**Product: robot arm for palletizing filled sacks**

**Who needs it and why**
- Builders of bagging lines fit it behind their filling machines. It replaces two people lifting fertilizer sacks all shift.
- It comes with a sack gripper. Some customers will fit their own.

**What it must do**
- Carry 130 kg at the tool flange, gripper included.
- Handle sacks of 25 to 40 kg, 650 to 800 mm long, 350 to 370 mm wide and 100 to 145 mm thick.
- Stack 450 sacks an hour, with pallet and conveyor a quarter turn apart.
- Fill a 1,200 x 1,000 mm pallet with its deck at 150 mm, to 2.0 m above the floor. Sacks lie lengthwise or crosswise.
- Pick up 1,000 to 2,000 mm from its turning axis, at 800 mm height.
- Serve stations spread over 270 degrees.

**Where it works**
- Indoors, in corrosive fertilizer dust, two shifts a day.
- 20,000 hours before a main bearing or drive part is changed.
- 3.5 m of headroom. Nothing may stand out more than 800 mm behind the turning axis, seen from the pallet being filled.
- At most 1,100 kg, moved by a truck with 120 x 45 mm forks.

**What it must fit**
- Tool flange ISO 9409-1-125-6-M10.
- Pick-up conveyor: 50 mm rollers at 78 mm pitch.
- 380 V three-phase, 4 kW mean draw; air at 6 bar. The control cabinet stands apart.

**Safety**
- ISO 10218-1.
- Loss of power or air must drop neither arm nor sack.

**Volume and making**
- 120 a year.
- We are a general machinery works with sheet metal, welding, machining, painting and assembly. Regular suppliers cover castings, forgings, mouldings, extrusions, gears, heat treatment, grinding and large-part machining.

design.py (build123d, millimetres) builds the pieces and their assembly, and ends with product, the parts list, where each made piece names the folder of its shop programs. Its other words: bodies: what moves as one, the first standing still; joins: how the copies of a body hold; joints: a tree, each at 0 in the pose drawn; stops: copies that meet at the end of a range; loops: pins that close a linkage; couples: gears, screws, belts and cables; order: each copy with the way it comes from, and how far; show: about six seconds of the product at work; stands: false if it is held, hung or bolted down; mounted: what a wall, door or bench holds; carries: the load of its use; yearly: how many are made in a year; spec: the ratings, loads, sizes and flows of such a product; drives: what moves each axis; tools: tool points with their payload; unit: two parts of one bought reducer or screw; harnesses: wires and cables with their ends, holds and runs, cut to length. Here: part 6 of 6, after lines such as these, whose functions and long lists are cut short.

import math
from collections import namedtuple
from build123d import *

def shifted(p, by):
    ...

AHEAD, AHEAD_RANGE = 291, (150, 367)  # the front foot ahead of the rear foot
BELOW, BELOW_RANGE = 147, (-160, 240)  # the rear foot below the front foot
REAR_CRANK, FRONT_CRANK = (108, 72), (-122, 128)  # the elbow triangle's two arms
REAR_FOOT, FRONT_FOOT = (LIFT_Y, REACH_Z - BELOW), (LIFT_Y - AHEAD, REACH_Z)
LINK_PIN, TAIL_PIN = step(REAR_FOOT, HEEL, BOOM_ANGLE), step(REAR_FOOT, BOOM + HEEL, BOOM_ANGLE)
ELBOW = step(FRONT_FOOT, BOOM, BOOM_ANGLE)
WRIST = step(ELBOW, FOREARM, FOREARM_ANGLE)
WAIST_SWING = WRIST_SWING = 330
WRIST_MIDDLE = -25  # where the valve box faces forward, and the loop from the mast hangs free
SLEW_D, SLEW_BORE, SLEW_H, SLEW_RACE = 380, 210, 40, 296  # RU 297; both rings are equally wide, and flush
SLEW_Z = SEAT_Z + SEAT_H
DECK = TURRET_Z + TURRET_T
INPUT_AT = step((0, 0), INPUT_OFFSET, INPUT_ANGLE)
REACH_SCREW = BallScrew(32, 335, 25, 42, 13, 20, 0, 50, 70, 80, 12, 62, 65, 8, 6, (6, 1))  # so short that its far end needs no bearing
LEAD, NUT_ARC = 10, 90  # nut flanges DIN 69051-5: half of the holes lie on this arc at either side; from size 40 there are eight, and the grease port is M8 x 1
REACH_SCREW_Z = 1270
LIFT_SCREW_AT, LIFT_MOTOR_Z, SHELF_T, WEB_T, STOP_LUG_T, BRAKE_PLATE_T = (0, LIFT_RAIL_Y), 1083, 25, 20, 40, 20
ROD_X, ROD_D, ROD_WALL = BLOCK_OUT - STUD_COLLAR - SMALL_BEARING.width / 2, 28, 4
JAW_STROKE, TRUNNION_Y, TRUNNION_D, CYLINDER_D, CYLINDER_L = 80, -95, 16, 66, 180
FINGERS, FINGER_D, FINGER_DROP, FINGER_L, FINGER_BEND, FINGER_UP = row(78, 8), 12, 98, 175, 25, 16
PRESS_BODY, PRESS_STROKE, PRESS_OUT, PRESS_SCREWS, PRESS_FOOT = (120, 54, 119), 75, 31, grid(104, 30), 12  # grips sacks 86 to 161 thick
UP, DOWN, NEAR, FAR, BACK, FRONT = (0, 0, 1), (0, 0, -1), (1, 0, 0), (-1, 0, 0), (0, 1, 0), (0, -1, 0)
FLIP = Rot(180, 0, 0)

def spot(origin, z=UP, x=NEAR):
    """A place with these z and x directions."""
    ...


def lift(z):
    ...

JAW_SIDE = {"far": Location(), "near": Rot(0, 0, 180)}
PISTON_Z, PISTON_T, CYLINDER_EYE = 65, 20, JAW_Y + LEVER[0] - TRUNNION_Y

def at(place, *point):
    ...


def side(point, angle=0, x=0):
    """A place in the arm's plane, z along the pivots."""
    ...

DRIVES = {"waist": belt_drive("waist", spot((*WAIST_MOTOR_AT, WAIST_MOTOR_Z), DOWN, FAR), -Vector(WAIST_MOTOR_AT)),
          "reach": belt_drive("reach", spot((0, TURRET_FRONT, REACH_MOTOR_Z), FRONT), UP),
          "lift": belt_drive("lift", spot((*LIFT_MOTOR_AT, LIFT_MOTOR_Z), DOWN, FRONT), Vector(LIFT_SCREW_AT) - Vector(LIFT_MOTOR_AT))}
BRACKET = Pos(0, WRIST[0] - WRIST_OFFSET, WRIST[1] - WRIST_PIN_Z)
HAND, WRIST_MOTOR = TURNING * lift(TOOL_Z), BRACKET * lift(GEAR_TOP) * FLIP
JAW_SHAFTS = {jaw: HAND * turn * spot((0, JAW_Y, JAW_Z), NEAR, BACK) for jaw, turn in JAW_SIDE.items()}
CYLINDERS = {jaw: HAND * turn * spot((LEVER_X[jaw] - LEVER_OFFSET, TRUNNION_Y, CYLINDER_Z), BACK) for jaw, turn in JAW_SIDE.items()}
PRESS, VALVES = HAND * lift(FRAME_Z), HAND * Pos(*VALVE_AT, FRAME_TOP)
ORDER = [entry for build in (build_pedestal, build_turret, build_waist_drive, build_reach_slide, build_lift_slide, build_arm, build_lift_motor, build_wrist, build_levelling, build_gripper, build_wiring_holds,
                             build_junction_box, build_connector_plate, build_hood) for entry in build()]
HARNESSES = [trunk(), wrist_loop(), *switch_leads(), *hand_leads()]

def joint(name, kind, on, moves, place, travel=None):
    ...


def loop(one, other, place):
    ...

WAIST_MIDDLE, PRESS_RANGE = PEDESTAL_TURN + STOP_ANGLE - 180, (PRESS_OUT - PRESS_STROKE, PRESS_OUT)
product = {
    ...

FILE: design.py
    "joints": [
        joint("waist", "hinge", "pedestal", "turret", lift(SLEW_Z + SLEW_H / 2), (WAIST_MIDDLE - WAIST_SWING / 2, WAIST_MIDDLE + WAIST_SWING / 2)),
        # The controller keeps the two slides out of three corners: with the wrist pin under 1150 high the reach is 1100 at least, under 850 it is 1900 at most,
        # and over 2450 it is 2050 at most. While the forearm falls by less than 8 degrees it keeps the wrist within 140 of its middle, for the valve box. Each range is listed whole
        joint("reach", "slide", "turret", "reach carriage", spot((0, FRONT_FOOT[0], REACH_SCREW_Z), FRONT), (AHEAD_RANGE[0] - AHEAD, AHEAD_RANGE[1] - AHEAD)),
        joint("lift", "slide", "turret", "lift carriage", spot((*LIFT_SCREW_AT, REAR_FOOT[1]), DOWN), (BELOW_RANGE[0] - BELOW, BELOW_RANGE[1] - BELOW)),
        joint("front foot", "hinge", "reach carriage", "front boom", side(FRONT_FOOT)),
        joint("rear foot", "hinge", "lift carriage", "rear boom", side(REAR_FOOT)),
        joint("link foot", "hinge", "reach carriage", "link", side(FRONT_FOOT)),
        joint("elbow", "hinge", "front boom", "forearm", side(ELBOW)),
        joint("wrist pin", "hinge", "forearm", "wrist", side(WRIST)),
        joint("triangle", "hinge", "front boom", "triangle", side(ELBOW, 0, ROD_X)),
        joint("lower rod", "hinge", "reach carriage", "lower rod", side(shifted(FRONT_FOOT, REAR_CRANK), 0, ROD_X)),
        joint("upper rod", "hinge", "triangle", "upper rod", side(shifted(ELBOW, FRONT_CRANK), 0, ROD_X)),
        joint("wrist", "hinge", "wrist", "hand", BRACKET, (WRIST_MIDDLE - WRIST_SWING / 2, WRIST_MIDDLE + WRIST_SWING / 2)),
        joint("waist input", "hinge", "turret", "waist input", Pos(*INPUT_AT, DECK)),
        joint("waist rotor", "hinge", "turret", "waist rotor", DRIVES["waist"].motor * FLIP),
        *[joint(f"{axis} {part}", "hinge", "turret", f"{axis} {part}", place) for axis in ("reach", "lift") for part, place in (("screw", DRIVES[axis].large * lift(-REACH_SCREW.support)), ("rotor", DRIVES[axis].motor))],
        joint("wrist rotor", "hinge", "wrist", "wrist rotor", WRIST_MOTOR * FLIP),
        *[entry for jaw in JAW_SIDE for entry in (
            joint(f"{jaw} jaw", "hinge", "hand", f"{jaw} jaw", JAW_SHAFTS[jaw]),
            joint(f"{jaw} trunnion", "hinge", "hand", f"{jaw} cylinder", CYLINDERS[jaw] * Rot(0, 90, 0)),
            joint(f"{jaw} grip", "slide", f"{jaw} cylinder", f"{jaw} piston", CYLINDERS[jaw], (-JAW_STROKE, 0)))],
        joint("press", "slide", "hand", "press", PRESS, PRESS_RANGE),
    ],
    "loops": [
        loop("link", "rear boom", side(LINK_PIN)), loop("forearm", "rear boom", side(TAIL_PIN)),
        loop("lower rod", "triangle", side(shifted(ELBOW, REAR_CRANK), 0, ROD_X)), loop("upper rod", "wrist", side(shifted(WRIST, FRONT_CRANK), 0, ROD_X)),
        *[loop(f"{jaw} piston", f"{jaw} jaw", CYLINDERS[jaw] * lift(CYLINDER_EYE) * Rot(0, 90, 0)) for jaw in JAW_SIDE],
    ],
    "stops": [
        *[{"joint": f"{jaw} grip", "at": end, "between": [f"Jaw piston-{k}", f"Jaw cylinder-{k}"]} for k, jaw in enumerate(("near", "far"), 1) for end in (-JAW_STROKE, 0)],
        *[{"joint": "press", "at": end, "between": ["Press slide-1", "Press cylinder-1"]} for end in PRESS_RANGE],
    ],

    "couples": [
        {"follows": "waist input", "drive": "waist", "ratio": 75, "between": ["Waist reducer input-1", "Waist reducer case-1"], "unit": True},
        {"follows": "waist rotor", "drive": "waist input", "between": ["Motor pulley-1", "Waist pulley-1"], "belt": "Waist belt-1"},
        {"follows": "reach screw", "drive": "reach", "ratio": -360 / LEAD, "between": ["Reach ball screw-1", "Reach ball nut-1"], "unit": True},
        {"follows": "reach rotor", "drive": "reach screw", "between": ["Motor pulley-2", "Reach pulley-1"], "belt": "Reach belt-1"},
        {"follows": "lift screw", "drive": "lift", "ratio": -360 / LEAD, "between": ["Lift ball screw-1", "Lift ball nut-1"], "unit": True},
        {"follows": "lift rotor", "drive": "lift screw", "between": ["Motor pulley-3", "Lift pulley-1"], "belt": "Lift belt-1"},
        {"follows": "wrist rotor", "drive": "wrist", "ratio": 70, "between": ["Wrist reducer sun-1", "Wrist reducer output-1"], "unit": True},
    ],
    "drives": [
        {"joint": "waist", "by": ["Waist motor-1", "Waist rotor-1"], "rated": 1140, "peak": 2900, "speed": 120, "brake": True},  # 9.55 N m x 2 x 75 x 0.8; the driver limits the peak to the reducer's
        {"joint": "reach", "by": ["Reach motor-1", "Reach rotor-1"], "rated": 7200, "peak": 16000, "speed": 250, "brake": True},  # 6.4 N m x 2 on a 10 mm lead x 0.9; the driver limits the peak
        {"joint": "lift", "by": ["Lift motor-1", "Lift rotor-1"], "rated": 16900, "peak": 30000, "speed": 250, "brake": True},  # 15 N m likewise
        {"joint": "wrist", "by": ["Wrist motor-1", "Wrist rotor-1"], "rated": 150, "peak": 400, "speed": 240, "brake": True},  # 2.4 N m x 70 x 0.9
        *[{"joint": f"{jaw} grip", "by": [f"Jaw cylinder-{k}", f"Jaw piston-{k}"], "rated": 990, "peak": 1178, "speed": 300} for k, jaw in enumerate(("near", "far"), 1)],
        {"joint": "press", "by": ["Press cylinder-1", "Press slide-1"], "rated": 630, "peak": 754, "speed": 250},
    ],
    "tools": [{"on": "Tool plate-1", "at": at(HAND), "payload_kg": 130}],
    "carries": [{"on": [f"Finger-{k + 1}" for k in range(2 * len(FINGERS))], "newtons": 900}],
    "harnesses": HARNESSES,
    "order": ORDER,
    "show": [
        {"move": {"lift": -120, "reach": 30, "wrist": 40}, "seconds": 1},  # down over the stack
        {"move": {"near grip": -JAW_STROKE, "far grip": -JAW_STROKE, "press": PRESS_OUT}, "seconds": 0.4},  # let go
        {"move": {"lift": 30, "reach": -90, "waist": 60, "wrist": -20}, "seconds": 1.2},
        {"move": {"lift": -190, "reach": -30, "waist": 110, "wrist": -50}, "seconds": 1.4},  # to the conveyor
        {"move": {"near grip": 0, "far grip": 0, "press": 0}, "seconds": 0.4},  # take the next sack
        {"move": {"lift": 0, "reach": 0, "waist": 0, "wrist": 0}, "seconds": 1.8},
    ],
    "stands": False,
    "mounted": ["Floor plate-1"],
    "spec": {"grams": 855000, "volts": 380, "watts": 4000, "mates": [["Tool plate-1", "PCD 125"]]},
}
